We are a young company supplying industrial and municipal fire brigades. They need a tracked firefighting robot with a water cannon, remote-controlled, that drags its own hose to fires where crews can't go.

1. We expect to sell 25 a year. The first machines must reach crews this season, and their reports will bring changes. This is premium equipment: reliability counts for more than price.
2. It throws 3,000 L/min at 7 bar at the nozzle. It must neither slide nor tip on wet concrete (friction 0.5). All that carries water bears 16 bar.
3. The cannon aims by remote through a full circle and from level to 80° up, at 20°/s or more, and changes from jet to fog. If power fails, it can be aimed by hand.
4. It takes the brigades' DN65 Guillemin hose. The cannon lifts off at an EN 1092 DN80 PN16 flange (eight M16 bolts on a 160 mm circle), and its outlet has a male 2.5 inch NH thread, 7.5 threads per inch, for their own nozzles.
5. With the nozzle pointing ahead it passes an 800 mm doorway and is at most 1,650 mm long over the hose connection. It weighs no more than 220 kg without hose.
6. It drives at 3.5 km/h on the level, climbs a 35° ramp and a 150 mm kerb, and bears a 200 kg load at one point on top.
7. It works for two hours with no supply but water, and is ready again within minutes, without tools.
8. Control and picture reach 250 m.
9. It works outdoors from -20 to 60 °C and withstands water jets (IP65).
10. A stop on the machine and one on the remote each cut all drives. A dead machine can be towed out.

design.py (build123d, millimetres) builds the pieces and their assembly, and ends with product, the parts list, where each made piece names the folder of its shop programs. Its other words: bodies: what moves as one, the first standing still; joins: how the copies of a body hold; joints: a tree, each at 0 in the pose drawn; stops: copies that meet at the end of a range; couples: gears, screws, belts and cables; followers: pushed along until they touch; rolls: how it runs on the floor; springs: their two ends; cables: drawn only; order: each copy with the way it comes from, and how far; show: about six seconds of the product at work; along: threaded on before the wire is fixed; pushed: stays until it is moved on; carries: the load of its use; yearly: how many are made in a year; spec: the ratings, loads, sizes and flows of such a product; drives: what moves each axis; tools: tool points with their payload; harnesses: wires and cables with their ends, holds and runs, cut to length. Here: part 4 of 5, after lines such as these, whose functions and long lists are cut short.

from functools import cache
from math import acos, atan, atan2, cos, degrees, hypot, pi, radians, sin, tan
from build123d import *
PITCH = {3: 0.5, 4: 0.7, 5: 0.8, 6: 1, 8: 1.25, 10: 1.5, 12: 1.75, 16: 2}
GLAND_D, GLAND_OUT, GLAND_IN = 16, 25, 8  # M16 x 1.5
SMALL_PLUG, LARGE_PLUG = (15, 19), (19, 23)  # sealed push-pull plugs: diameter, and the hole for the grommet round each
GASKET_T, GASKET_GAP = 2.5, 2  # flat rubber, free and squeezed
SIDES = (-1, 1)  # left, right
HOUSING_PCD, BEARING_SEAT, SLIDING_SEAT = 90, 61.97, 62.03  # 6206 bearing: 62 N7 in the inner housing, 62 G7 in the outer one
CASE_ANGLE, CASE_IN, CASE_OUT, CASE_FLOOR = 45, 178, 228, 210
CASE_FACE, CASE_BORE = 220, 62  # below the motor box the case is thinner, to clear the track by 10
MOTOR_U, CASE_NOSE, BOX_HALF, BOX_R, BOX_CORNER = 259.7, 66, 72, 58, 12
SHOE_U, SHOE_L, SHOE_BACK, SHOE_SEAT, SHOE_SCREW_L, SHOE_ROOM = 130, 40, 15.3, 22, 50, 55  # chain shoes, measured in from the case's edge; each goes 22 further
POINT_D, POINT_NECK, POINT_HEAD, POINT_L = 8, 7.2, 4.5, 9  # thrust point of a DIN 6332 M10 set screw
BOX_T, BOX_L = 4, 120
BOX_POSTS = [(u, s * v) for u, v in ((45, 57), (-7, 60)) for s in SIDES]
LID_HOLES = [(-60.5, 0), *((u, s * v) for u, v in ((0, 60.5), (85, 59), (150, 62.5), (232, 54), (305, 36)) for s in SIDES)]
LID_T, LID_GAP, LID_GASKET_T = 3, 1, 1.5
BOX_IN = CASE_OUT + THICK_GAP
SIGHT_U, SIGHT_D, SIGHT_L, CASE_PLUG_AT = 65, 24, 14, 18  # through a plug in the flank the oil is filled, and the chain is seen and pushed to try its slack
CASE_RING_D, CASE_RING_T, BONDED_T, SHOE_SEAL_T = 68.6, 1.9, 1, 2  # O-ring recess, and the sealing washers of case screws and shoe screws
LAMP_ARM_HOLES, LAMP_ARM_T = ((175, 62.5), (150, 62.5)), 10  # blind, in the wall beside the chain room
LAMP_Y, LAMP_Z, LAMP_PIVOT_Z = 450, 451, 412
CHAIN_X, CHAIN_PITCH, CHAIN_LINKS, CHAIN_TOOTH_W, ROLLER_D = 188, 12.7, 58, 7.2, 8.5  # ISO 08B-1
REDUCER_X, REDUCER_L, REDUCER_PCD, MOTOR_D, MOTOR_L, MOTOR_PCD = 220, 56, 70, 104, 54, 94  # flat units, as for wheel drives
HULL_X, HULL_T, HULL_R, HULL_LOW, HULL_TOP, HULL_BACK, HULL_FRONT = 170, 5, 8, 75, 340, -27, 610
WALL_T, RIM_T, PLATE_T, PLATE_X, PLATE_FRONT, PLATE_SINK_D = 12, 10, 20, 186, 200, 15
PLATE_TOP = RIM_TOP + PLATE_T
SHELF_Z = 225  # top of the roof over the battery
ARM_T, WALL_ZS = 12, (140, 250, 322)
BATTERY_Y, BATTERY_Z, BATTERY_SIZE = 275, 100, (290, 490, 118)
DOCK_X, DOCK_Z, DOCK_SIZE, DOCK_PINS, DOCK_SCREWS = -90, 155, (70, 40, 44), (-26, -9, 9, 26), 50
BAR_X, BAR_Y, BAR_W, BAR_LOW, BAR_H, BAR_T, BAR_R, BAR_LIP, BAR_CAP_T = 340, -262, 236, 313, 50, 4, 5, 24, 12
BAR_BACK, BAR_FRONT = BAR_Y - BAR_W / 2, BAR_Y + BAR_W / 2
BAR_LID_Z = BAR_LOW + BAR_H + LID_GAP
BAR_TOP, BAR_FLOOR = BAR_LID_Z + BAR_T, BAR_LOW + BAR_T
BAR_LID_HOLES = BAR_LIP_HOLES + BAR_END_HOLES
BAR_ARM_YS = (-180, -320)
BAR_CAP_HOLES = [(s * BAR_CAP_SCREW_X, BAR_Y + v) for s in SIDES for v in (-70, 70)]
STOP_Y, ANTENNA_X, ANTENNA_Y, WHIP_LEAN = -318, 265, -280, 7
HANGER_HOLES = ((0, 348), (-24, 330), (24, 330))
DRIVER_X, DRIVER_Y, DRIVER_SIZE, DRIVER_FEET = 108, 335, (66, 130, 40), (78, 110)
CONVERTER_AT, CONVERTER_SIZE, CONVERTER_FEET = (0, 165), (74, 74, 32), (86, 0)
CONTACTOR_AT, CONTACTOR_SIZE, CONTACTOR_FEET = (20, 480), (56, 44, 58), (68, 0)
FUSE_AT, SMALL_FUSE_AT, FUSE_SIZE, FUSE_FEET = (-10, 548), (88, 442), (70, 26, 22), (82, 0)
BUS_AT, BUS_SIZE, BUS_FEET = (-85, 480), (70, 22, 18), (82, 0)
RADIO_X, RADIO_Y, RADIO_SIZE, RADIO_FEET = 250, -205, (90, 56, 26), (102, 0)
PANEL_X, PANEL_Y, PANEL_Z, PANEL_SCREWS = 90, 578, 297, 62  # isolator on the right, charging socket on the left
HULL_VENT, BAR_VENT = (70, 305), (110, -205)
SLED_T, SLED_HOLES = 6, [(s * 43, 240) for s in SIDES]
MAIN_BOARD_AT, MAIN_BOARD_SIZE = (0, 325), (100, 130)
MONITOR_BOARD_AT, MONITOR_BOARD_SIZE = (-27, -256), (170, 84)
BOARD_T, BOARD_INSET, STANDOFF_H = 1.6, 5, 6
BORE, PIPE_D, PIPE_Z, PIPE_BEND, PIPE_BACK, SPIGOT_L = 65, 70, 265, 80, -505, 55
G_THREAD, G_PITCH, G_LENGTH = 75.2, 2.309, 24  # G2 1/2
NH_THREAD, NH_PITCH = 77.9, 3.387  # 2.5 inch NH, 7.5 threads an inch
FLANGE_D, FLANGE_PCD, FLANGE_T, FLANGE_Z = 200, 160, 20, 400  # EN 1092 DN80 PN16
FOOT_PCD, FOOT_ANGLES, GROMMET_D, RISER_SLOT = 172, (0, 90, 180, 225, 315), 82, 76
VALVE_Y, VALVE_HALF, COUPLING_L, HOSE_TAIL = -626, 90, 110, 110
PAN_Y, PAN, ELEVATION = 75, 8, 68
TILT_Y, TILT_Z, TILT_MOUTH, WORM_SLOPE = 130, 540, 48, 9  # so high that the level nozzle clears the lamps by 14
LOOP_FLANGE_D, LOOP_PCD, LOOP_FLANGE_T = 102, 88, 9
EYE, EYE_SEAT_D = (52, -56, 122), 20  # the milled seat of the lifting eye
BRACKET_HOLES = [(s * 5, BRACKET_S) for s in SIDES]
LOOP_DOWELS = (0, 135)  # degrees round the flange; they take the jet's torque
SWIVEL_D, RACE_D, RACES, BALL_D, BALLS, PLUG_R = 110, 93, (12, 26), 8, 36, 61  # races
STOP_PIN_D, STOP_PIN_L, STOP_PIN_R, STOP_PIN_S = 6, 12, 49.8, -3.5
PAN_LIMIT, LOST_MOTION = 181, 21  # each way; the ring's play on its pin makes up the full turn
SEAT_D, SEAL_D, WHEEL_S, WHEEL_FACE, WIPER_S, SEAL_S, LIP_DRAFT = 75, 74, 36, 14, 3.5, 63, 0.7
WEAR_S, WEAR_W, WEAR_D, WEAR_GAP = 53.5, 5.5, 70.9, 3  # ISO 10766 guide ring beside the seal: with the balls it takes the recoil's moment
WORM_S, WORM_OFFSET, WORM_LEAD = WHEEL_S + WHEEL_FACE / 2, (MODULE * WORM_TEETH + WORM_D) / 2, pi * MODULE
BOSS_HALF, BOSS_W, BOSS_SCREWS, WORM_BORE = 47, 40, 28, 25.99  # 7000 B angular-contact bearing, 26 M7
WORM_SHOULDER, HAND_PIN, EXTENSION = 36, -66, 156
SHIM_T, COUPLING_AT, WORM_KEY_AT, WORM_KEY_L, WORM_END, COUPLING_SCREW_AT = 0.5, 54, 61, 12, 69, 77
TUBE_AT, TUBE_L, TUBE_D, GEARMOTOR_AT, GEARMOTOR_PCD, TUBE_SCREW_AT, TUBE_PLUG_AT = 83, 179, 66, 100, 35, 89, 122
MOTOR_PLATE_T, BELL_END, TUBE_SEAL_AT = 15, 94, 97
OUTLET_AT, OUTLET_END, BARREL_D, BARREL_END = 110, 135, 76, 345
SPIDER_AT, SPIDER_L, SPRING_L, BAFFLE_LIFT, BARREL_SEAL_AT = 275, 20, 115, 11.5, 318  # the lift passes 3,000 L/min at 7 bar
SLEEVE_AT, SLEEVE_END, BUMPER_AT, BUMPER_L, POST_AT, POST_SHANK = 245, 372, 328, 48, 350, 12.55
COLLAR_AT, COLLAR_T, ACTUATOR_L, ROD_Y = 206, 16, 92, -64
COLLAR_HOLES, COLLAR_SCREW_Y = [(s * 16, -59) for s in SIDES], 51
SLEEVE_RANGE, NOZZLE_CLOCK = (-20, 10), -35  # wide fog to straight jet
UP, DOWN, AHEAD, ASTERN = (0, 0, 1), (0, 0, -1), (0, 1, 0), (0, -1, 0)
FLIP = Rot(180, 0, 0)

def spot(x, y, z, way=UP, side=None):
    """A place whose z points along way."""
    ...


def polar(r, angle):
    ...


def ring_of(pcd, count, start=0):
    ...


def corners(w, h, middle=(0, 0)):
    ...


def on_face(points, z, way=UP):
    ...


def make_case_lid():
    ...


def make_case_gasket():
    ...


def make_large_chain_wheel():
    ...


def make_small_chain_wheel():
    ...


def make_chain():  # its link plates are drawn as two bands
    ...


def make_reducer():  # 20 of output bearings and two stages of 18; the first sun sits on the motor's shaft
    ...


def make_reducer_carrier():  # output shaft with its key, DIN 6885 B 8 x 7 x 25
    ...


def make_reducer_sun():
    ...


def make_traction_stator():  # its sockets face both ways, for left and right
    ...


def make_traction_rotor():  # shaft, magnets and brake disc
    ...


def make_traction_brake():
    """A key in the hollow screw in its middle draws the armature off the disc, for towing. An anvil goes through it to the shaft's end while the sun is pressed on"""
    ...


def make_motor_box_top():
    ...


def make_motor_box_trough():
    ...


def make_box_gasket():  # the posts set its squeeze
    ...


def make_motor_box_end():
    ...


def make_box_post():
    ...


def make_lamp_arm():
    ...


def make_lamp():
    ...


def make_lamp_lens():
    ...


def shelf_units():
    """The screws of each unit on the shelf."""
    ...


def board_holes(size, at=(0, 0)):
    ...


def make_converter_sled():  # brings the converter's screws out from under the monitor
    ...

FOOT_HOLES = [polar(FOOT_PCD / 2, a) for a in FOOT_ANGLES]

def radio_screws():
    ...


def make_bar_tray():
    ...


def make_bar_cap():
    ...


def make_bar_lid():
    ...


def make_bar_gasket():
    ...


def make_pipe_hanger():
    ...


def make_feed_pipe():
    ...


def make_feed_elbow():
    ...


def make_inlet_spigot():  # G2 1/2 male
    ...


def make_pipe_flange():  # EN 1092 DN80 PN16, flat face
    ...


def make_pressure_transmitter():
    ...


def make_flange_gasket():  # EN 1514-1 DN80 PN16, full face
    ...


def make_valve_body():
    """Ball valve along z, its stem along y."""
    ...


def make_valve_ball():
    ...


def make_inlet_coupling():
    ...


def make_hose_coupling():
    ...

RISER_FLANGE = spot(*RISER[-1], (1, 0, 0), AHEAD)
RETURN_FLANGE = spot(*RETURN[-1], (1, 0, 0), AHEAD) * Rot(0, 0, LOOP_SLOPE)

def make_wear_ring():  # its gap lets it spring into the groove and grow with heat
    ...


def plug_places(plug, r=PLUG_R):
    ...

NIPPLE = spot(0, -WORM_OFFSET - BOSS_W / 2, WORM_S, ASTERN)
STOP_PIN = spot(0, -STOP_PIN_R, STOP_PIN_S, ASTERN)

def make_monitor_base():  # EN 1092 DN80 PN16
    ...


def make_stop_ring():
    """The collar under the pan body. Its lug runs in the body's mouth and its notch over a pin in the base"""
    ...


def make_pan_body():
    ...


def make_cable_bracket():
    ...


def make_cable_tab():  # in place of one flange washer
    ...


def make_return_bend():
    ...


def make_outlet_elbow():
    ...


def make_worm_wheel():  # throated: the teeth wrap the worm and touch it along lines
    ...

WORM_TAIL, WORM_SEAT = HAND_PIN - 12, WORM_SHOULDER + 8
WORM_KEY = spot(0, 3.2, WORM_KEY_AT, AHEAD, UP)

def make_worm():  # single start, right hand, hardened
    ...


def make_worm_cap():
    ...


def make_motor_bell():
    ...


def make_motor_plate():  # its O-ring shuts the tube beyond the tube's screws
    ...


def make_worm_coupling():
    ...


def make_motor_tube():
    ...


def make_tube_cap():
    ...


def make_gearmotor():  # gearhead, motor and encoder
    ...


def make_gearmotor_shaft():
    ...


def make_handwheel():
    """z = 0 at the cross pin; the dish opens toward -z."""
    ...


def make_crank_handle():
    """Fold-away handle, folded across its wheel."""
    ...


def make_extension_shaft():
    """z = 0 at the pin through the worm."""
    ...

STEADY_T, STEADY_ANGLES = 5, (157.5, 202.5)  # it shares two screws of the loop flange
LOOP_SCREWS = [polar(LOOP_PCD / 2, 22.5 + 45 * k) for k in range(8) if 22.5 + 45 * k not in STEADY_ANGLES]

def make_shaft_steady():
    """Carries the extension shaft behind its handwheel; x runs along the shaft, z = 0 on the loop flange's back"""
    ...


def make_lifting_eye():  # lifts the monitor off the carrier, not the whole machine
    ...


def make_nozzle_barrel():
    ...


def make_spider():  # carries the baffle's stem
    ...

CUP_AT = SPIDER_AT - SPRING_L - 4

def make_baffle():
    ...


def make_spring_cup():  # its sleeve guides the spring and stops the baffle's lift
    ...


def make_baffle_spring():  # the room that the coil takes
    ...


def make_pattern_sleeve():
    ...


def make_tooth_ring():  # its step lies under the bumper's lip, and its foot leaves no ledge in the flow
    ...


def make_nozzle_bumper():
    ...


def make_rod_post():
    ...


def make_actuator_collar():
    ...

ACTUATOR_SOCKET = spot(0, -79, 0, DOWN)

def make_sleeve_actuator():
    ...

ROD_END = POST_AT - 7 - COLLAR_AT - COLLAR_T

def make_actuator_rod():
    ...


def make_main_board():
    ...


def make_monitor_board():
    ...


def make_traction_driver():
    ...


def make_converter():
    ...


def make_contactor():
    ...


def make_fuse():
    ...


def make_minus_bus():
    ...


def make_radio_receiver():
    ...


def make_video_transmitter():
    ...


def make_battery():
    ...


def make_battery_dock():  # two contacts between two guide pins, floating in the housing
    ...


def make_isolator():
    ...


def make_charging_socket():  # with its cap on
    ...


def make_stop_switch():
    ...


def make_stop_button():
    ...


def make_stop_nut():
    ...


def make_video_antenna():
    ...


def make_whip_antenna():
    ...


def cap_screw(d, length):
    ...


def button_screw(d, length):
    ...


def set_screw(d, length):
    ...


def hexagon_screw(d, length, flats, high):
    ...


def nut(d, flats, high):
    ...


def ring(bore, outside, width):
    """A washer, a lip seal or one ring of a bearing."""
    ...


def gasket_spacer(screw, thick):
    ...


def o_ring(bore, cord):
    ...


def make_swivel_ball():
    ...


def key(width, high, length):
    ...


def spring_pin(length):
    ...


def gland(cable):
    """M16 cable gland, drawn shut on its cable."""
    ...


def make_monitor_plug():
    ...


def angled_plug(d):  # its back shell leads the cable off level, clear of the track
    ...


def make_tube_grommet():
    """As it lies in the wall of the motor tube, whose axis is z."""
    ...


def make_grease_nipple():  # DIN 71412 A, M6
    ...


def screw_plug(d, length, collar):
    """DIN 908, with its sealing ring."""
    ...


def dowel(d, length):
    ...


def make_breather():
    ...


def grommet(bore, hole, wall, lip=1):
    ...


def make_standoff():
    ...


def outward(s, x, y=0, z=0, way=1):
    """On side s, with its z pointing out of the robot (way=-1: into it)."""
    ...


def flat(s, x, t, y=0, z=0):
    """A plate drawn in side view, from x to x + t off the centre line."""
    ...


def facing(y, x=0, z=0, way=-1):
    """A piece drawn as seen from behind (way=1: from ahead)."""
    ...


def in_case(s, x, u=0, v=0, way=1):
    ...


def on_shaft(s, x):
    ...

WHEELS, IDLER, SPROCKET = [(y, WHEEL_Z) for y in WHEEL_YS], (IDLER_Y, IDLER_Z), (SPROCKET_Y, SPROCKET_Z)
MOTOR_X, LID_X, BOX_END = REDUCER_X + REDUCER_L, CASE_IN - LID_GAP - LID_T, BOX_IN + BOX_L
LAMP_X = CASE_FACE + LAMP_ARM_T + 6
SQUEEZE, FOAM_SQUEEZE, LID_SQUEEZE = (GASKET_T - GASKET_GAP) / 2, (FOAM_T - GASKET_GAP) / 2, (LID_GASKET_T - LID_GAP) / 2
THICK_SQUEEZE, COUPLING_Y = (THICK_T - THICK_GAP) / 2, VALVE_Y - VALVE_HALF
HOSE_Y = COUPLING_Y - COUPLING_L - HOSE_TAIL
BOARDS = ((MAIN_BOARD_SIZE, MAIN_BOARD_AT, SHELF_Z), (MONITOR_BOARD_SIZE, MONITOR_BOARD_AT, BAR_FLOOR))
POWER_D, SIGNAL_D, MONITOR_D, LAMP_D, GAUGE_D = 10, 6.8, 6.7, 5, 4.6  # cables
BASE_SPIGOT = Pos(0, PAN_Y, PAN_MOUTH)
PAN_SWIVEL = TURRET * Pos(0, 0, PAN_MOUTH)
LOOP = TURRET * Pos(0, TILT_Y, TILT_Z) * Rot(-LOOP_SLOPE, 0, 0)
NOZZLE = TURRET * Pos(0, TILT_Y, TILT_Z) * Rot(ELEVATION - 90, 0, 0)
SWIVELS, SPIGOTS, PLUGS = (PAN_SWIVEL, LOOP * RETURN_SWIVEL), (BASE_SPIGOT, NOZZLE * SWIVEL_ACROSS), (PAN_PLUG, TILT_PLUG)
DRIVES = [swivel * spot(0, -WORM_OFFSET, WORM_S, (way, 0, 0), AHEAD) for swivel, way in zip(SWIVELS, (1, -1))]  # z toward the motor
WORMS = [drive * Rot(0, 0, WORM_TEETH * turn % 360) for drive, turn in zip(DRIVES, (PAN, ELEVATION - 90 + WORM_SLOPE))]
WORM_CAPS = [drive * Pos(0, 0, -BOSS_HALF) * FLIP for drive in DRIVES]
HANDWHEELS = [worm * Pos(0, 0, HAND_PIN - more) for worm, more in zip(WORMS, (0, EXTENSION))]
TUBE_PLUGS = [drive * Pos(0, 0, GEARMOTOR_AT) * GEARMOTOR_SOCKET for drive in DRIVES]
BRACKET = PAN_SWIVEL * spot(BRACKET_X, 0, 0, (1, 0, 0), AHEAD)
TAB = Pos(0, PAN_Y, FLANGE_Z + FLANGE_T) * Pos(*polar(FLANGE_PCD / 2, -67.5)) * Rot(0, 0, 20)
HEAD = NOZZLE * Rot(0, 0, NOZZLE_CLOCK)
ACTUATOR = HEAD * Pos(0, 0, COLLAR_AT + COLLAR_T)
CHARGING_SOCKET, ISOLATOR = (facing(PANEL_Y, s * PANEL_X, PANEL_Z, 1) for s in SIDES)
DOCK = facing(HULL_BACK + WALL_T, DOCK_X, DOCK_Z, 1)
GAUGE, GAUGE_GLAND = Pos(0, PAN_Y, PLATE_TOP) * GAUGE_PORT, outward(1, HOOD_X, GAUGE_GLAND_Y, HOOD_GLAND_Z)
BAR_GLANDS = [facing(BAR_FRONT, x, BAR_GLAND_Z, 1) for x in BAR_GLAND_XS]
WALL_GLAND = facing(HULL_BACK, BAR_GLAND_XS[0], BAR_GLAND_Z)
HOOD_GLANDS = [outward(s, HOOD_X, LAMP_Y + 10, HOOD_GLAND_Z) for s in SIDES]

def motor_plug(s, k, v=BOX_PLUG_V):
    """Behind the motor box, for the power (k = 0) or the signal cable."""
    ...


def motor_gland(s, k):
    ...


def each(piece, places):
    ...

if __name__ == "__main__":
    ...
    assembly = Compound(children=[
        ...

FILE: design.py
        *each(ring(8.7, 14, BONDED_T), [outward(s, CASE_FLOOR, *SPROCKET, -1) * Pos(*p) for s in SIDES for p in ring_of(HOUSING_PCD, 4)]),  # Case screw washer
        *each(cap_screw(8, 55), [outward(s, CASE_FLOOR - BONDED_T, *SPROCKET, -1) * Pos(*p) for s in SIDES for p in ring_of(HOUSING_PCD, 4)]),  # Case screw
        *each(make_case_gasket(), [in_case(s, CASE_IN - LID_GAP - LID_SQUEEZE) for s in SIDES]),  # Case gasket
        *each(gasket_spacer(5, LID_GAP), [in_case(s, CASE_IN - LID_GAP, u, v) for s in SIDES for u, v in LID_HOLES]),  # Case lid spacer
        *each(make_case_lid(), [in_case(s, LID_X) for s in SIDES]),  # Case lid
        *each(button_screw(5, 12), [in_case(s, LID_X, u, v, -1) for s in SIDES for u, v in LID_HOLES]),  # Case lid screw
        *each(make_large_chain_wheel(), [on_shaft(s, CHAIN_X) for s in SIDES]),  # Large chain wheel
        *each(ring(11, 38, 4), [on_shaft(s, CHAIN_X - 4) for s in SIDES]),  # Shaft washer
        *each(button_screw(10, 20), [in_case(s, CHAIN_X - 4, way=-1) for s in SIDES]),  # Shaft screw with thread lock
        *each(make_small_chain_wheel(), [in_case(s, CHAIN_X, MOTOR_U) for s in SIDES]),  # Small chain wheel
        *each(ring(6.6, 28, 3), [in_case(s, CHAIN_X - 3, MOTOR_U) for s in SIDES]),  # Carrier washer
        *each(button_screw(6, 16), [in_case(s, CHAIN_X - 3, MOTOR_U, way=-1) for s in SIDES]),  # Carrier screw with thread lock
        *each(make_chain(), [in_case(s, CHAIN_X) for s in SIDES]),  # Chain
        *each(make_reducer(), [in_case(s, REDUCER_X, MOTOR_U) for s in SIDES]),  # Reducer
        *each(make_reducer_carrier(), [in_case(s, REDUCER_X, MOTOR_U) for s in SIDES]),  # Reducer carrier
        *each(make_reducer_sun(), [in_case(s, REDUCER_X, MOTOR_U) for s in SIDES]),  # Reducer sun
        *each(cap_screw(6, 20), [in_case(s, CASE_FLOOR, MOTOR_U + u, v, -1) for s in SIDES for u, v in ring_of(REDUCER_PCD, 4, 45)]),  # Reducer screw
        *each(make_traction_stator(), [in_case(s, MOTOR_X, MOTOR_U) for s in SIDES]),  # Traction stator
        *each(make_traction_rotor(), [in_case(s, MOTOR_X, MOTOR_U) for s in SIDES]),  # Traction rotor
        *each(make_traction_brake(), [in_case(s, MOTOR_X + MOTOR_L, MOTOR_U) for s in SIDES]),  # Traction brake
        *each(cap_screw(5, 65), [in_case(s, MOTOR_X + MOTOR_L, MOTOR_U + u, v) for s in SIDES for u, v in ring_of(MOTOR_PCD, 4)]),  # Stator screw
        *each(make_motor_box_top(), [in_case(-1, BOX_END, MOTOR_U, way=-1), in_case(1, BOX_IN, MOTOR_U)]),  # Motor box top
        *each(make_motor_box_trough(), [in_case(s, BOX_IN, MOTOR_U) for s in SIDES]),  # Motor box trough
        *each(make_box_gasket(), [in_case(s, CASE_OUT - THICK_SQUEEZE, MOTOR_U) for s in SIDES]),  # Box gasket
        *each(make_motor_box_end(), [in_case(s, BOX_END, MOTOR_U) for s in SIDES]),  # Motor box end
        *each(screw_plug(GLAND_D, GLAND_IN, 3), [in_case(s, BOX_END + BOX_T, MOTOR_U) for s in SIDES]),  # Release plug
        *each(make_box_post(), [in_case(s, CASE_OUT, MOTOR_U + u, v) for s in SIDES for u, v in BOX_POSTS]),  # Box post
        *each(set_screw(6, 20), [in_case(s, CASE_OUT + 10, MOTOR_U + u, v) for s in SIDES for u, v in BOX_POSTS]),  # Box stud
        *each(button_screw(6, 16), [in_case(s, BOX_END + BOX_T, MOTOR_U + u, v) for s in SIDES for u, v in BOX_POSTS]),  # Box screw with thread lock
        *each(make_lamp_arm(), [flat(s, CASE_FACE, LAMP_ARM_T) for s in SIDES]),  # Lamp arm
        *each(button_screw(6, 20), [in_case(s, CASE_FACE + LAMP_ARM_T, u, v) for s in SIDES for u, v in LAMP_ARM_HOLES]),  # Lamp arm screw
        *each(button_screw(8, 20), [outward(s, LAMP_X + 6, LAMP_Y, LAMP_PIVOT_Z) for s in SIDES]),  # Lamp screw
        *each(make_lamp(), [Pos(s * LAMP_X, LAMP_Y, LAMP_Z) for s in SIDES]),  # Lamp
        *each(make_lamp_lens(), [Pos(s * LAMP_X, LAMP_Y, LAMP_Z) for s in SIDES]),  # Lamp lens

        Pos(0, BAR_Y, BAR_LOW) * make_bar_tray(),  # Bar tray
        *each(make_bar_cap(), [spot(s * BAR_X, BAR_Y, BAR_LOW, (s, 0, 0), (0, s, 0)) for s in SIDES]),  # Bar cap
        Pos(0, BAR_Y, BAR_LID_Z) * make_bar_lid(),  # Bar lid
        Pos(0, BAR_Y, BAR_LID_Z - LID_GAP - LID_SQUEEZE) * make_bar_gasket(),  # Bar gasket
        *each(gasket_spacer(4, LID_GAP), on_face(BAR_LID_HOLES, BAR_LID_Z - LID_GAP)),  # Bar lid spacer
        *each(button_screw(4, 10), on_face(BAR_LID_HOLES, BAR_TOP)),  # Bar lid screw
        *each(button_screw(5, 12), on_face(BAR_CAP_HOLES, BAR_LOW, DOWN)),  # Bar cap screw
        *each(button_screw(6, 16), on_face([(s * (HULL_X + ARM_T / 2), y) for s in SIDES for y in BAR_ARM_YS], BAR_FLOOR)),  # Bar screw with thread lock
        facing(BAR_BACK) * make_pipe_hanger(),  # Pipe hanger
        *each(button_screw(6, 25), [facing(BAR_BACK - WALL_T, x, z) for x, z in HANGER_HOLES]),  # Hanger screw
        *each(nut(6, 10, 7), [facing(BAR_BACK + BAR_T, x, z, 1) for x, z in HANGER_HOLES]),  # Hanger nut

        facing(PAN_Y - PIPE_BEND, 0, PIPE_Z) * make_feed_pipe(),  # Feed pipe
        Pos(0, PAN_Y - PIPE_BEND, PIPE_Z + PIPE_BEND) * make_feed_elbow(),  # Feed elbow
        facing(PIPE_BACK, 0, PIPE_Z) * make_inlet_spigot(),  # Inlet spigot
        Pos(0, PAN_Y, PLATE_TOP) * make_pipe_flange(),  # Pipe flange
        GAUGE * make_pressure_transmitter(),  # Pressure transmitter
        *each(button_screw(10, 30), [Pos(x, PAN_Y + y, PLATE_TOP + 13) for x, y in FOOT_HOLES]),  # Foot screw
        *each(grommet(PIPE_D - 2, GROMMET_D, WALL_T, 2), [facing(y, 0, PIPE_Z) for y in (HULL_BACK + WALL_T, BAR_BACK)]),  # Pipe grommet
        facing(VALVE_Y, 0, PIPE_Z) * make_valve_body(),  # Valve body
        facing(VALVE_Y, 0, PIPE_Z) * make_valve_ball(),  # Valve ball
        facing(COUPLING_Y, 0, PIPE_Z) * make_inlet_coupling(),  # Inlet coupling
        facing(HOSE_Y, 0, PIPE_Z, 1) * Rot(0, 0, 90) * make_hose_coupling(),  # Hose coupling

        Pos(0, PAN_Y, FLANGE_Z - GASKET_GAP - SQUEEZE) * make_flange_gasket(),  # Flange gasket
        Pos(0, PAN_Y, FLANGE_Z) * make_monitor_base(),  # Monitor base
        *each(ring(17, 30, 3), [Pos(x, PAN_Y + y, FLANGE_Z + FLANGE_T) for x, y in ring_of(FLANGE_PCD, 8, -22.5)[:7]]),  # Flange washer
        TAB * make_cable_tab(),  # Cable tab
        *each(hexagon_screw(16, 45, 24, 10), [Pos(x, PAN_Y + y, FLANGE_Z + FLANGE_T + 3) for x, y in ring_of(FLANGE_PCD, 8, -22.5)]),  # Flange bolt
        BASE_SPIGOT * STOP_PIN * FLIP * dowel(STOP_PIN_D, STOP_PIN_L),  # Stop pin
        BASE_SPIGOT * make_stop_ring(),  # Stop ring
        PAN_SWIVEL * make_pan_body(),  # Pan body
        PAN_SWIVEL * spot(*EYE, ASTERN, UP) * make_lifting_eye(),  # Lifting eye
        BRACKET * make_cable_bracket(),  # Cable bracket
        *each(button_screw(4, 10), [BRACKET * p for p in on_face(BRACKET_HOLES, LID_T)]),  # Bracket screw
        LOOP * make_return_bend(),  # Return bend
        LOOP * RETURN_FLANGE * Pos(0, 0, 1.15) * o_ring(70, 3),  # Loop O-ring
        *each(dowel(6, 16), [LOOP * RETURN_FLANGE * Pos(*polar(LOOP_PCD / 2, a), -7) for a in LOOP_DOWELS]),  # Loop dowel
        *each(button_screw(6, 20), [PAN_SWIVEL * RISER_FLANGE * Pos(x, y, -LOOP_FLANGE_T) * FLIP for x, y in LOOP_SCREWS]),  # Loop screw with thread lock

        PAN_SWIVEL * RISER_FLANGE * Pos(0, 0, -LOOP_FLANGE_T) * Rot(0, 0, -WORM_SLOPE) * make_shaft_steady(),  # Shaft steady
        *each(button_screw(6, 25), [PAN_SWIVEL * RISER_FLANGE * Pos(*polar(LOOP_PCD / 2, a), -LOOP_FLANGE_T - STEADY_T) * FLIP for a in STEADY_ANGLES]),  # Steady screw
        NOZZLE * make_outlet_elbow(),  # Outlet elbow
        *each(make_swivel_ball(), [swivel * Pos(*p, s) for swivel, plug in zip(SWIVELS, PLUGS) for s in RACES for p in ring_of(RACE_D, BALLS, plug)]),  # Swivel ball
        *each(set_screw(10, 10), [swivel * p for swivel, plug in zip(SWIVELS, PLUGS) for p in plug_places(plug, (RACE_D + BALL_D) / 2 + 10.1)]),  # Ball plug with thread lock
        *each(o_ring(89, 2), [p * Pos(0, 0, WIPER_S) for p in SPIGOTS]),  # Wiper O-ring
        *each(o_ring(69.5, 2.5), [p * Pos(0, 0, SEAL_S) for p in SPIGOTS]),  # Swivel O-ring
        *each(make_wear_ring(), [p * Pos(0, 0, WEAR_S) for p in SPIGOTS]),  # Wear ring
        *each(make_worm_wheel(), [p * Pos(0, 0, WHEEL_S) for p in SPIGOTS]),  # Worm wheel
        *each(key(6, 4, 12), [p * spot(0, SEAT_D / 2 - 2.5, WORM_S, AHEAD, UP) for p in SPIGOTS]),  # Worm wheel key
        *each(make_worm(), WORMS),  # Worm
        *each(ring(10, 15.1, 8), [p * Pos(0, 0, z) for p in DRIVES for z in (-WORM_SHOULDER - 8, WORM_SHOULDER)]),  # Worm bearing inner
        *each(ring(15.3, 26, 8), [p * Pos(0, 0, z) for p in DRIVES for z in (-WORM_SHOULDER - 8, WORM_SHOULDER)]),  # Worm bearing outer
        *each(make_worm_cap(), WORM_CAPS),  # Worm cap
        *each(ring(19, 25.9, SHIM_T), [p * Pos(0, 0, -WORM_SEAT - SHIM_T) for p in DRIVES]),  # Worm shim
        *each(ring(10, 19, 7), [p * Pos(0, 0, -2) for p in WORM_CAPS] + [p * Pos(0, 0, BOSS_HALF - 2) for p in DRIVES]),  # Worm seal
        *each(make_grease_nipple(), [p * NIPPLE for p in SWIVELS]),  # Grease nipple
        *each(cap_screw(4, 16), [p * Pos(x, y, 8) for p in WORM_CAPS for x, y in corners(BOSS_SCREWS, BOSS_SCREWS)]),  # Worm cap screw
        *each(make_worm_coupling(), [p * Pos(0, 0, COUPLING_AT) for p in WORMS]),  # Worm coupling
        *each(key(3, 3, WORM_KEY_L), [p * WORM_KEY for p in WORMS]),  # Worm key
        *each(set_screw(4, 5), [p * spot(0, -10, COUPLING_SCREW_AT, ASTERN) for p in WORMS]),  # Coupling screw with thread lock
        *each(make_motor_bell(), [p * Pos(0, 0, BOSS_HALF) for p in DRIVES]),  # Motor bell
        *each(cap_screw(4, 20), [p * Pos(x, y, BOSS_HALF + 12) for p in DRIVES for x, y in corners(BOSS_SCREWS, BOSS_SCREWS)]),  # Bell screw
        *each(make_motor_plate(), [p * Pos(0, 0, GEARMOTOR_AT - MOTOR_PLATE_T) for p in DRIVES]),  # Motor plate
        *each(o_ring(54, 2), [p * Pos(0, 0, TUBE_SEAL_AT) for p in DRIVES]),  # Tube O-ring
        *each(cap_screw(4, 20), [p * Pos(x, y, GEARMOTOR_AT - MOTOR_PLATE_T) * FLIP for p in DRIVES for x, y in ring_of(GEARMOTOR_PCD, 4, 45)]),  # Gearmotor screw
        *each(make_gearmotor(), [p * Pos(0, 0, GEARMOTOR_AT) for p in DRIVES]),  # Gearmotor
        *each(make_gearmotor_shaft(), [p * Pos(0, 0, GEARMOTOR_AT) for p in WORMS]),  # Gearmotor shaft
        *each(make_motor_tube(), [p * Pos(0, 0, TUBE_AT) for p in DRIVES]),  # Motor tube
        *each(make_tube_cap(), [p * Pos(0, 0, TUBE_AT + TUBE_L) for p in DRIVES]),  # Tube cap
        *each(button_screw(4, 16), [p * spot(s * TUBE_D / 2, 0, TUBE_SCREW_AT, (s, 0, 0)) for p in DRIVES for s in SIDES]),  # Tube screw
        WORMS[1] * Pos(0, 0, HAND_PIN) * make_extension_shaft(),  # Extension shaft
        WORMS[1] * spot(0, 0, HAND_PIN, (1, 0, 0)) * spring_pin(16),  # Extension pin
        *each(make_handwheel(), HANDWHEELS),  # Handwheel
        *each(spring_pin(22), [p * spot(0, 0, 0, (1, 0, 0)) for p in HANDWHEELS]),  # Handwheel pin
        *each(make_crank_handle(), [p * spot(0, 27, -20, DOWN, (-1, 0, 0)) for p in HANDWHEELS]),  # Crank handle

        HEAD * make_nozzle_barrel(),  # Nozzle barrel
        HEAD * Pos(0, 0, OUTLET_END - SQUEEZE) * ring(BORE, 77, GASKET_T),  # Nozzle gasket
        HEAD * Pos(0, 0, SPIDER_AT) * make_spider(),  # Spider
        HEAD * make_baffle(),  # Baffle
        HEAD * Pos(0, 0, SPIDER_AT - SPRING_L) * make_baffle_spring(),  # Baffle spring
        HEAD * Pos(0, 0, CUP_AT) * make_spring_cup(),  # Spring cup
        HEAD * Pos(0, 0, CUP_AT) * FLIP * nut(10, 16, 11.4),  # Baffle nut
        HEAD * Pos(0, 0, BARREL_SEAL_AT) * o_ring(72, 2.5),  # Sleeve O-ring
        HEAD * make_pattern_sleeve(),  # Pattern sleeve
        HEAD * Pos(0, 0, SLEEVE_END - 10) * make_tooth_ring(),  # Tooth ring
        HEAD * Pos(0, 0, BUMPER_AT) * make_nozzle_bumper(),  # Nozzle bumper
        HEAD * spot(0, -47, POST_AT, ASTERN, UP) * make_rod_post(),  # Rod post
        HEAD * Pos(0, ROD_Y, POST_AT + 7) * cap_screw(5, 25),  # Rod screw
        HEAD * Pos(0, 0, COLLAR_AT) * make_actuator_collar(),  # Actuator collar
        HEAD * spot(13, COLLAR_SCREW_Y, COLLAR_AT + COLLAR_T / 2, (1, 0, 0)) * cap_screw(5, 25),  # Collar screw
        *each(cap_screw(5, 25), [HEAD * p for p in on_face(COLLAR_HOLES, COLLAR_AT, DOWN)]),  # Actuator screw
        ACTUATOR * make_sleeve_actuator(),  # Sleeve actuator
        ACTUATOR * Pos(0, ROD_Y) * make_actuator_rod(),  # Actuator rod

        Pos(0, BATTERY_Y, BATTERY_Z) * make_battery(),  # Battery
        DOCK * make_battery_dock(),  # Battery dock
        *each(button_screw(5, 20), [DOCK * p for p in on_face(corners(DOCK_SCREWS, 0), -WALL_T, DOWN)]),  # Dock screw
        *each(make_traction_driver(), [Pos(s * DRIVER_X, DRIVER_Y, SHELF_Z) for s in SIDES]),  # Traction driver
        Pos(0, 0, SHELF_Z) * make_converter_sled(),  # Converter sled
        *each(button_screw(4, 10), on_face(SLED_HOLES, SHELF_Z + SLED_T)),  # Sled screw
        Pos(*CONVERTER_AT, SHELF_Z + SLED_T) * make_converter(),  # Converter
        Pos(*CONTACTOR_AT, SHELF_Z) * make_contactor(),  # Contactor
        Pos(*FUSE_AT, SHELF_Z) * make_fuse(),  # Fuse
        Pos(*SMALL_FUSE_AT, SHELF_Z) * make_fuse(),  # Converter fuse
        Pos(*BUS_AT, SHELF_Z) * make_minus_bus(),  # Minus bus
        ISOLATOR * make_isolator(),  # Isolator
        CHARGING_SOCKET * make_charging_socket(),  # Charging socket
        *each(button_screw(5, 12), [unit * p for unit in (ISOLATOR, CHARGING_SOCKET) for p in on_face(corners(PANEL_SCREWS, 0), 6)]),  # Isolator screw
        Pos(-RADIO_X, RADIO_Y, BAR_FLOOR) * make_radio_receiver(),  # Radio receiver
        Pos(RADIO_X, RADIO_Y, BAR_FLOOR) * make_video_transmitter(),  # Video transmitter
        *each(button_screw(4, 8), on_face(shelf_units(), SHELF_Z + 3) + on_face(corners(*CONVERTER_FEET, CONVERTER_AT), SHELF_Z + SLED_T + 3)),  # Shelf screw with thread lock
        *each(button_screw(4, 8), on_face(radio_screws(), BAR_FLOOR + 3)),  # Radio screw with thread lock
        Pos(*MAIN_BOARD_AT, SHELF_Z + STANDOFF_H) * make_main_board(),  # Main board
        Pos(*MONITOR_BOARD_AT, BAR_FLOOR + STANDOFF_H) * make_monitor_board(),  # Monitor board
        *each(make_standoff(), [p for size, at, z in BOARDS for p in on_face(board_holes(size, at), z)]),  # Standoff
        *each(cap_screw(3, 6), [p for size, at, z in BOARDS for p in on_face(board_holes(size, at), z + STANDOFF_H + BOARD_T)]),  # Board screw
        Pos(0, STOP_Y, BAR_TOP) * make_stop_switch(),  # Stop switch
        Pos(0, STOP_Y, BAR_TOP) * make_stop_button(),  # Stop button
        Pos(0, STOP_Y, BAR_LID_Z - 6) * make_stop_nut(),  # Stop nut
        Pos(-ANTENNA_X, ANTENNA_Y, BAR_TOP) * make_whip_antenna(),  # Whip antenna
        Pos(ANTENNA_X, ANTENNA_Y, BAR_TOP) * make_video_antenna(),  # Video antenna
        *each(make_breather(), [facing(HULL_BACK, *HULL_VENT), spot(*BAR_VENT, BAR_LOW, DOWN)]),  # Breather
        *each(angled_plug(LARGE_PLUG[0]), [motor_plug(s, 0) for s in SIDES]),  # Power plug
        *each(angled_plug(SMALL_PLUG[0]), [motor_plug(s, 1) for s in SIDES]),  # Signal plug
        *each(grommet(LARGE_PLUG[0] - 0.6, LARGE_PLUG[1], BOX_T), [motor_plug(s, 0, BOX_HALF - BOX_T) for s in SIDES]),  # Power grommet
        *each(grommet(SMALL_PLUG[0] - 0.6, LARGE_PLUG[1], BOX_T), [motor_plug(s, 1, BOX_HALF - BOX_T) for s in SIDES]),  # Signal grommet
        *each(gland(POWER_D), [motor_gland(s, 0) for s in SIDES]),  # Power gland
        *each(gland(SIGNAL_D), [motor_gland(s, 1) for s in SIDES]),  # Signal gland
        *each(gland(POWER_D), [WALL_GLAND, BAR_GLANDS[0]]),  # Trunk gland
        *each(gland(MONITOR_D), BAR_GLANDS[1:]),  # Bar gland
        *each(make_tube_grommet(), [p * Pos(0, 0, TUBE_PLUG_AT) for p in DRIVES]),  # Tube grommet
        *each(make_monitor_plug(), [*TUBE_PLUGS, ACTUATOR * ACTUATOR_SOCKET]),  # Monitor plug
        *each(gland(LAMP_D), HOOD_GLANDS),  # Hood gland
        GAUGE_GLAND * gland(GAUGE_D),  # Pressure gland
    ])


# ================================================================ product
def at(place, x=0, y=0, z=0):
    return [round(v, 3) for v in (place * Pos(x, y, z)).position]


def toward(place, x=0, y=0, z=1):
    return [round(v, 6) for v in (place * Pos(x, y, z)).position - place.position]


def copies(name, count=1, batch=0):
    """The names of one batch of copies."""
    return [f"{name}-{batch * count + k + 1}" for k in range(count)]


def put(names, way=UP, travel=60, **more):
    return {"put": [names] if isinstance(names, str) else names, "from": list(way), "travel": travel, **more}


def lead_in(names, *moves):
    """Several straight moves, each a way and a length, from the place outward."""
    return {"put": [names] if isinstance(names, str) else names, "path": [[length * v for v in way] for way, length in moves]}


def thread(d, start, end, male=False, pitch=None):
    return {"male": male, "d": d, "pitch": pitch or PITCH[d], "from": list(start), "to": list(end)}


def threads(d, points, z0, z1, male=False, pitch=None):
    return [thread(d, (x, y, z0), (x, y, z1), male, pitch) for x, y in points]


BLACK, WINE, CORAL, RED, YELLOW, GREY = "#1e1f23 paint", "#8a1c30 paint", "#d8454d paint", "#c4202b paint", "#e6c010 paint", "#77797a aluminium"
PLATE, SHEET, CASTING, STAINLESS, EPDM = "aluminium 6061-T6", "aluminium 5052-H32", "aluminium A356", "stainless steel 316", "rubber EPDM"
CENTRE = [(0, 0)]
MADE = [
    (SHEET, BLACK, "Hull tub, Hull shelf, Front wall, Hull rim, Nut plate, Door hook, Front deck, Hood, Hood back, Hood front, Battery door, Motor box top, Motor box trough, Motor box end, Bar tray, Bar lid, Cable bracket"),
    (SHEET, WINE, "Wheel channel"), (SHEET, CORAL, "Case lid"), (PLATE, CORAL, "Drive case"),
    (PLATE, BLACK, "Rear wall, Monitor plate, Tie bar, Left track beam, Right track beam, Front fork plate, Rear fork plate, Motor tube, Tube cap"),
    (PLATE, WINE, "Corner plate, Rear arm, Camera plate, Slide block, Jack lug, Lamp arm, Bar cap, Pipe hanger"),
    (PLATE, "#232428 aluminium", "Road wheel, Idler, Track spacer, Inner bearing housing, Outer bearing housing, Pattern sleeve, Actuator collar"),
    (PLATE, GREY, "Monitor base, Stop ring, Motor bell, Nozzle barrel"), (PLATE, "aluminium", "Worm cap, Motor plate, Box post, Converter sled"),
    (PLATE, RED, "Shaft steady"), (CASTING, RED, "Pan body, Return bend, Outlet elbow"),
    (STAINLESS, "stainless steel", "Feed pipe, Inlet spigot, Pipe flange, Baffle, Spring cup, Cable tab"),
    ("stainless steel 303", "stainless steel", "Wheel axle, Idler axle, Bearing spacer, Guide sleeve, Shaft sleeve, Worm coupling, Extension shaft"), ("stainless steel 420", "stainless steel", "Worm"),
    ("alloy steel 42CrMo4", "zinc steel", "Sprocket shaft"), ("steel C45", "zinc steel", "Sprocket hub"), ("steel C45", "blackened steel", "Large chain wheel, Small chain wheel"),
    ("wear steel 450 HB", "zinc steel", "Sprocket"), ("phosphor bronze", "bronze", "Worm wheel, Spider"), ("brass C360", "brass", "Rod post"),
    ("stainless spring steel 301", "stainless steel", "Baffle spring"), ("HDPE", "black plastic", "Belt guide, Battery rail"), ("acetal (POM)", "white plastic", "Chain shoe"),
    ("FR4", "green plastic", "Main board, Monitor board"), ("PA12", "#e6c010 plastic", "Handwheel"), ("PA12", "dark grey plastic", "Tooth ring"),
    (EPDM, "black rubber", "Nozzle bumper, Battery pad"), ("foam", "black foam", "Deck gasket, Door gasket, Bar gasket, Case gasket, Box gasket, Camera gasket"),  # closed-cell CR; NBR on the chain cases, for the oil
    (PLATE, BLACK, "Switch well"),
]
MADE_THREADS = {
    "Inlet spigot": threads(G_THREAD, CENTRE, SPIGOT_L - G_LENGTH, SPIGOT_L, True, G_PITCH),
    "Outlet elbow": threads(NH_THREAD, CENTRE, OUTLET_AT + 6, OUTLET_END, True, NH_PITCH),
    "Nozzle barrel": threads(NH_THREAD, CENTRE, OUTLET_AT, OUTLET_END - 4, False, NH_PITCH),
}
STANDARD = {
    "ISO4762 M3x6": "Board screw", "ISO4762 M4x16": "Worm cap screw", "ISO4762 M4x20": "Bell screw, Gearmotor screw", "ISO4762 M5x65": "Stator screw",
    "ISO4762 M5x25": "Rod screw, Collar screw, Actuator screw", "ISO4762 M6x20 10.9": "Reducer screw", "ISO4762 M8x20": "Plate screw", "ISO4762 M8x55 10.9": "Case screw",
    "ISO4017 M8x70": "Jack screw", "ISO4762 M10x120": "Mount bolt", "ISO4762 M10x160": "Front mount bolt", "ISO7380 M4x8": "Latch screw, Keeper screw, Shelf screw with thread lock, Radio screw with thread lock", "ISO7380 M4x10": "Bar lid screw, Bracket screw, Sled screw", "ISO7380 M4x16": "Tube screw",
    "ISO7380 M5x16": "Camera screw", "ISO7380 M5x20": "Dock screw", "ISO7380 M5x12": "Case lid screw, Bar cap screw, Isolator screw", "ISO7380 M6x16": "Deck screw, Carrier screw with thread lock, Box screw with thread lock, Bar screw with thread lock",
    "ISO7380 M6x20": "Corner screw, Guide screw, Lug screw, Lamp arm screw, Loop screw with thread lock", "ISO7380 M6x25": "Hanger screw, Steady screw", "ISO7380 M6x30": "Wall screw", "ISO7380 M8x20": "Housing screw, Lamp screw",
    "ISO7380 M8x30": "Tie screw, Fork screw", "ISO7380 M10x20": "Channel screw with thread lock, Axle screw with thread lock, Shaft screw with thread lock", "ISO7380 M10x30": "Idler screw, Sprocket screw, Foot screw",
    "ISO4017 M16x45": "Flange bolt", "ISO7089 M16": "Flange washer", "ISO4026 M6x20": "Box stud", "ISO4026 M10x10": "Ball plug with thread lock", "ISO4032 M8": "Jack nut", "ISO7040 M6": "Hanger nut", "ISO7040 M10": "Baffle nut",
    "TAPPING 4.2x16": "Rail screw", "BALL 8": "Swivel ball",
    "BEARING 6204": "Wheel bearing inner, Wheel bearing outer, Idler bearing inner, Idler bearing outer",
    "ISO2338 6x12": "Stop pin", "ISO2338 6x16": "Loop dowel", "ISO2338 8x80": "Fork dowel", "ISO4035 M10": "Shoe nut", "ISO4026 M4x5": "Coupling screw with thread lock",
}
O_RINGS = {"Loop O-ring": "70x3", "Wiper O-ring": "89x2", "Swivel O-ring": "69.5x2.5", "Sleeve O-ring": "72x2.5", "Tube O-ring": "54x2", "Case O-ring": "62x2.5"}
TRACTION = "flat brushless motor 104 x 54, 20 poles, 48 V 1000 W 3.2 N m 3000 rpm, flange-cooled, with Hall encoder, thermistor, push-pull sockets and spring-applied brake 8 N m with hand release"
REDUCER = "short planetary gearbox 16:1 for direct motor mounting, size 90, 120 N m"
GEARMOTOR = "planetary gear motor 24 V 80 W 14:1, 3 N m at 214 rpm, suppressed, with battery-free multi-turn absolute encoder (RS-485) and push-pull socket"
ACTUATOR_UNIT = "linear actuator 24 V 20 W 400 N, 30 mm stroke, IP67, suppressed, with end switches and potentiometer"
VALVE, LAMP, CAMERA_UNIT, STOP = "ball valve DN65 PN16 G2 1/2, full bore", "LED work lamp 24 V 18 W IP68", "720p camera 24 V 2 W IP68", "emergency stop button 22 mm, two break contacts, twist to release, IP67"
SHAFT_BEARING, WORM_BEARING = "ball bearing 6206-2RS 30 x 62 x 16", "angular-contact ball bearing 7000 B 10 x 26 x 8, 40 degrees"
LATCH = "toggle latch 80 x 24 with wire bail"
UNITS = {  # what it is sold as, material, finish, grams, threads
    "Track": ("rubber track 130 x 72 x 37, steel cord and links, flame retardant", "rubber CR", "black rubber", 11000),
    "Chain": ("roller chain ISO 08B-1, 58 links", "steel", "blackened steel", 510),
    "Reducer": (REDUCER, "steel", "blackened steel", 1450, threads(6, ring_of(REDUCER_PCD, 4, 45), 0, 13) + threads(5, ring_of(MOTOR_PCD, 4), REDUCER_L, REDUCER_L - 12)),
    "Reducer carrier": (REDUCER, "steel", "steel", 850, threads(6, CENTRE, -31, -15)), "Reducer sun": (REDUCER, "steel", "steel", 20),
    "Traction stator": (TRACTION, "aluminium", BLACK, 1700), "Traction rotor": (TRACTION, "steel", "steel", 1000), "Traction brake": (TRACTION, "steel", "zinc steel", 620),
    "Shaft bearing inner": (SHAFT_BEARING, "bearing steel", "steel", 70), "Shaft bearing outer": (SHAFT_BEARING, "bearing steel", "steel", 130),
    "Bearing circlip": ("circlip for bores DIN 472 62 x 2", "stainless steel", "stainless steel", 13),
    "Shaft seal": ("rotary lip seal 38 x 52 x 7", "rubber NBR", "black rubber", 15), "Worm seal": ("rotary lip seal 10 x 19 x 7", "rubber NBR", "black rubber", 3),
    "Hub key": ("parallel key DIN 6885 A 8 x 7 x 45", "steel", "steel", 19), "Chain wheel key": ("parallel key DIN 6885 A 8 x 7 x 45", "steel", "steel", 19),
    "Worm wheel key": ("low parallel key DIN 6885-3 A 6 x 4 x 12", "stainless steel", "stainless steel", 2),
    "Shaft washer": ("shaft end washer 11 x 38 x 4", "steel", "zinc steel", 32), "Carrier washer": ("shaft end washer 6.6 x 28 x 3", "steel", "zinc steel", 14),
    "Worm bearing inner": (WORM_BEARING, "bearing steel", "steel", 6), "Worm bearing outer": (WORM_BEARING, "bearing steel", "steel", 15),
    "Worm shim": ("shim ring DIN 988 19 x 26 x 0.5", "stainless steel", "stainless steel", 1), "Worm key": ("parallel key DIN 6885 A 3 x 3 x 12", "stainless steel", "stainless steel", 1),
    "Grease nipple": ("grease nipple DIN 71412 A M6", "stainless steel", "stainless steel", 3, threads(6, CENTRE, 0, -5.5, True)),
    "Monitor plug": ("keyed push-pull plug IP68, 6 poles 7 A", "brass", "chrome", 30), "Tube grommet": ("grommet 14.4 x 19 x 4", EPDM, "black rubber", 1),
    "Power plug": ("keyed push-pull plug IP68 with 45 degree back shell, 3 poles 30 A for 4 mm2", "brass", BLACK, 65), "Power grommet": ("grommet 18.4 x 23 x 4", EPDM, "black rubber", 2),
    "Signal plug": ("keyed push-pull plug IP68 with 45 degree back shell, 8 poles 5 A", "brass", BLACK, 40), "Signal grommet": ("grommet 14.4 x 23 x 4", EPDM, "black rubber", 3),
    **{f"{name} plug": ("screw plug DIN 908 M16 x 1.5 with sealing ring", "stainless steel", "stainless steel", 18, threads(GLAND_D, CENTRE, 0, -GLAND_IN, True, 1.5)) for name in ("Oil", "Release")},
    "Inspection plug": ("screw plug DIN 908 M24 x 1.5 with sealing ring", "stainless steel", "stainless steel", 60, threads(SIGHT_D, CENTRE, 0, -SIGHT_L, True, 1.5)),
    "Case screw washer": ("bonded sealing washer 8.7 x 14 x 1, steel with NBR lip", "steel", "zinc steel", 0.7),
    "Shoe screw washer": ("thread sealing washer M10 x 18 x 2, stainless with NBR lip", "stainless steel", "stainless steel", 2.5),
    "Wear ring": ("slit piston guide ring ISO 10766 74 x 70.9 x 5.5, carbon-filled", "PTFE", "black plastic", 4),
    "Wall shim": ("shim ring DIN 988 6 x 12 x 1", "stainless steel", "stainless steel", 0.7),
    "Shoe screw": ("set screw with thrust point DIN 6332 M10 x 50", "stainless steel", "stainless steel", 23, threads(10, CENTRE, 0, POINT_L - SHOE_SCREW_L, True)),
    "Handwheel pin": ("spring pin ISO 8752 3 x 22", "stainless steel", "stainless steel", 1),
    "Extension pin": ("spring pin ISO 8752 3 x 16", "stainless steel", "stainless steel", 1),
    "Gearmotor": (GEARMOTOR, "steel", "zinc steel", 1400, threads(4, ring_of(GEARMOTOR_PCD, 4, 45), 0, 9)), "Gearmotor shaft": (GEARMOTOR, "steel", "steel", 45),
    "Sleeve actuator": (ACTUATOR_UNIT, "aluminium", "aluminium", 480, threads(5, COLLAR_HOLES, 0, 12)), "Actuator rod": (ACTUATOR_UNIT, "stainless steel", "stainless steel", 55, threads(5, CENTRE, ROD_END, ROD_END - 14)),
    "Crank handle": ("fold-away handle 13 x 58 with thread-forming stud", "aluminium", "aluminium", 30, threads(5, CENTRE, 0, -11, True, -1.8)),
    "Lifting eye": ("eye bolt DIN 580 M6", "steel", RED, 45, threads(6, CENTRE, 0, -13, True)), "Towing eye": ("eye bolt DIN 580 M12", "steel", WINE, 180, threads(12, CENTRE, 0, -20.5, True)),
    "Feed elbow": ("weld elbow 90 degrees 70 x 2.5, R80", STAINLESS, "stainless steel", 530),
    "Valve body": (VALVE, "aluminium", YELLOW, 1500, [t for s in SIDES for t in threads(G_THREAD, CENTRE, s * VALVE_HALF, s * (VALVE_HALF - G_LENGTH), False, G_PITCH)]),
    "Valve ball": (VALVE, "acetal (POM)", "#33363f plastic", 300),
    "Inlet coupling": ("Guillemin DN65 half coupling, G2 1/2 male", "aluminium", GREY, 850, threads(G_THREAD, CENTRE, 0, -G_LENGTH, True, G_PITCH)),
    "Hose coupling": ("Guillemin DN65 hose coupling with clamp ring", "aluminium", "aluminium", 600),
    "Flange gasket": ("flange gasket EN 1514-1 DN80 PN16", EPDM, "black rubber", 30), "Nozzle gasket": ("hose gasket 2.5 inch NH", EPDM, "black rubber", 4),
    "Pipe grommet": ("grommet 68 x 82 x 12", EPDM, "black rubber", 30),
    **{f"{name} spacer": (f"spacer ring {size}", "stainless steel", "stainless steel", grams) for name, size, grams in (
        ("Deck", "6.3 x 10 x 2", 0.75), ("Case lid", "5.3 x 8 x 1", 0.22), ("Camera", "5.3 x 8 x 1", 0.22), ("Bar lid", "4.3 x 7 x 1", 0.19))},
    **{name: (LATCH, "stainless steel", "stainless steel", grams) for name, grams in (("Door latch", 12), ("Latch lever", 17), ("Latch bail", 7))},
    "Latch keeper": ("keeper 38 x 14 for a toggle latch", "stainless steel", "stainless steel", 9),
    "Lamp": (LAMP, "aluminium", BLACK, 550), "Lamp lens": (LAMP, "PC", "white plastic", 17),
    "Camera": (CAMERA_UNIT, "aluminium", BLACK, 130, threads(24, CENTRE, 0, -10, True, 1.5)), "Camera window": (CAMERA_UNIT, "glass", "clear", 3),
    "Battery": ("lithium battery pack 48 V 50 Ah with BMS protection and thermistor", "aluminium", "#2f4a6e paint", 26000),
    "Battery dock": ("floating blind-mate battery connector 150 A, two poles on M6 studs", "PA6-GF30", "grey plastic", 220, threads(5, corners(DOCK_SCREWS, 0), 0, 10)),
    "Charging socket": ("touch-proof charging socket 58 V 80 A IP67 with cap", "PA6-GF30", "black plastic", 170),
    "Pressure transmitter": ("pressure transmitter 0 to 25 bar, 5 V, 0.5 to 4.5 V out, M12 x 1.5 with seal, IP67 with M12 socket", STAINLESS, "stainless steel", 45, threads(12, CENTRE, 0, -10, True, 1.5)),
    "Traction driver": ("brushless motor driver 48 V 30 A, 70 A peak, CAN, brake output", "aluminium", "aluminium", 550),
    "Converter": ("DC-DC converter 48 V to 24 V 360 W, fused", "aluminium", "aluminium", 320),
    "Contactor": ("DC contactor 150 A with precharge, coil 24 V", "PA6-GF30", "black plastic", 400), "Fuse": ("fuse 58 V 80 A in its holder", "PA6-GF30", "red plastic", 80),
    "Converter fuse": ("fuse 58 V 10 A in its holder", "PA6-GF30", "red plastic", 80),
    "Minus bus": ("insulated bus bar 150 A, four M6 studs", "PA6-GF30", "black plastic", 90), "Isolator": ("battery isolator switch 48 V 150 A IP67", "PA6-GF30", "red plastic", 180),
    "Radio receiver": ("radio receiver 433 MHz 24 V 2 W with CAN and two safety relays", "aluminium", "grey paint", 220),
    "Video transmitter": ("video transmitter 2.4 GHz 24 V 5 W", "aluminium", "aluminium", 220),
    "Whip antenna": ("short helical whip antenna 433 MHz, 98 mm, with bulkhead base", "ASA", "black plastic", 35, threads(GLAND_D, CENTRE, 0, -10, True, 1.5)),
    "Video antenna": ("half-wave antenna 2.4 GHz, 100 mm, with bulkhead base", "ASA", "#9aa0a6 plastic", 50, threads(GLAND_D, CENTRE, 0, -10, True, 1.5)),
    "Stop switch": (STOP, "PA6-GF30", "yellow plastic", 30, threads(22, CENTRE, 0, -14, True, 1)), "Stop button": (STOP, "PC", "red plastic", 10), "Stop nut": ("panel nut M22 x 1", "PA6-GF30", "black plastic", 3, threads(22, CENTRE, 0, 6, False, 1)),
    "Standoff": ("hexagon standoff M3 x 6, male and female", "stainless steel", "stainless steel", 1, threads(3, CENTRE, 0, -4, True) + threads(3, CENTRE, STANDOFF_H, STANDOFF_H - 5.2)),
    "Breather": ("membrane vent plug M16 x 1.5", "PA6", "black plastic", 5, threads(GLAND_D, CENTRE, 0, -GLAND_IN, True, 1.5)),
    **{f"{name} gland": ("cable gland M16 x 1.5 IP68", "stainless steel", "stainless steel", 30, threads(GLAND_D, CENTRE, 0, -GLAND_IN, True, 1.5)) for name in ("Power", "Signal", "Trunk", "Bar", "Hood", "Pressure")},
}
PIECES = {
    **{name: {"folder": name.lower().replace(" ", "_"), "material": material, "finish": finish} for material, finish, names in MADE for name in names.split(", ")},
    **{name: {"bought": standard, "material": "stainless steel", "finish": "stainless steel"} for standard, names in STANDARD.items() for name in names.split(", ")},
    **{name: {"bought": f"ORING {size}", "material": "rubber NBR"} for name, size in O_RINGS.items()},
    **{name: dict(zip(("bought", "material", "finish", "grams", "threads"), unit)) for name, unit in UNITS.items()},
}
for piece_name, planned in MADE_THREADS.items():
    PIECES[piece_name]["threads"] = planned
for piece_name in ("Reducer screw", "Case screw"):  # they hold the drive's torque by friction: M6 tightened to 11 N m, M8 to 25
    PIECES[piece_name].update(material="bolt steel 23MnB4", finish="zinc steel")
PIECES["Hose coupling"]["prop"] = True
PIECES["Wear ring"]["flexible"] = True  # a slit strip 1.55 thick, sprung into its groove
PIECES["Bearing circlip"]["flexible"] = True  # closed with pliers to pass the bore
PIECES["Swivel ball"].update(material="polyamide-imide (PAI)", finish="#8a6a2a plastic")  # steel balls would dent the light alloy races

HANDS, AIMS, WHEEL_COUNT = ("left", "right"), ("pan", "tilt"), len(WHEELS)
ACROSS = [1, 0, 0]


def one_each(names, k):
    return [f"{name}-{k + 1}" for name in names.split(", ")]


def wheel_rings(which, k, i):
    """The inner or outer rings of road wheel i on side k."""
    return [copies(f"Wheel bearing {which}", WHEEL_COUNT, 2 * k + face)[i] for face in (0, 1)]


BODIES = {
    "chassis": [],
    "turret": [*one_each("Pan body, Lifting eye, Return bend, Loop O-ring, Cable bracket, Shaft steady", 0), *copies("Bracket screw", 2), *copies("Steady screw", 2), *copies("Loop screw with thread lock", len(LOOP_SCREWS)), *copies("Swivel ball", 4 * BALLS),
               *(c for names, count in (("Worm cap, Worm shim, Grease nipple, Loop dowel, Motor bell, Motor plate, Tube O-ring, Gearmotor, Motor tube, Tube cap, Tube grommet, Monitor plug", 2), ("Ball plug with thread lock, Worm bearing outer, Worm seal, Tube screw", 4), ("Worm cap screw, Bell screw, Gearmotor screw", 8)) for name in names.split(", ") for c in copies(name, count))],
    "nozzle": [*one_each("Outlet elbow, Nozzle barrel, Nozzle gasket, Spider, Baffle spring, Sleeve O-ring, Actuator collar, Collar screw, Sleeve actuator", 0), *copies("Actuator screw", 2), "Monitor plug-3", *one_each("Wiper O-ring, Wear ring, Swivel O-ring, Worm wheel, Worm wheel key", 1)],
    "sleeve": one_each("Pattern sleeve, Tooth ring, Nozzle bumper, Rod post, Rod screw, Actuator rod", 0),
    "baffle": one_each("Baffle, Spring cup, Baffle nut", 0),
    "valve ball": ["Valve ball-1"],
    "stop ring": ["Stop ring-1"],
}
# Pan has the bare monitor's range; the controller ends the tilt at level. Their absolute encoders also count what the handwheels turn with the power off, and the controller
# so keeps the nozzle off hood, lamps and antennas. The transmitter on the flange gives it the water pressure, and so flow and recoil.
# The nozzle waits for the water at 40 degrees or more, where wet ground (friction 0.5) holds the carrier against 3,000 L/min (7 bar, 1,870 N).
# It may then go lower as the measured recoil allows, to level at 1,500 L/min (4.6 bar, 760 N). A stop holds the aim; the water is shut by hand or at the pump.
JOINTS = [
    {"name": "pan", "type": "hinge", "on": "chassis", "moves": "turret", "at": at(PAN_SWIVEL, z=RACES[1]), "axis": list(UP), "range": [-PAN_LIMIT - PAN, PAN_LIMIT - PAN]},
    {"name": "stop ring", "type": "hinge", "on": "chassis", "moves": "stop ring", "at": at(BASE_SPIGOT, z=STOP_PIN_S), "axis": list(UP), "range": [-LOST_MOTION, LOST_MOTION]},
    {"name": "tilt", "type": "hinge", "on": "turret", "moves": "nozzle", "at": at(SWIVELS[1], z=RACES[1]), "axis": toward(SWIVELS[1]), "range": [-ELEVATION, 90 - ELEVATION]},
    {"name": "pattern", "type": "slide", "on": "nozzle", "moves": "sleeve", "at": at(NOZZLE, z=BARREL_SEAL_AT), "axis": toward(NOZZLE), "range": list(SLEEVE_RANGE)},
    {"name": "baffle", "type": "slide", "on": "nozzle", "moves": "baffle", "at": at(NOZZLE, z=SPIDER_AT), "axis": toward(NOZZLE), "range": [0, BAFFLE_LIFT], "holds_by": "load"},
    {"name": "valve", "type": "hinge", "on": "chassis", "moves": "valve ball", "at": [0, VALVE_Y, PIPE_Z], "axis": list(UP), "range": [0, 90], "holds_by": ["Valve ball-1", "Valve body-1"]},
]
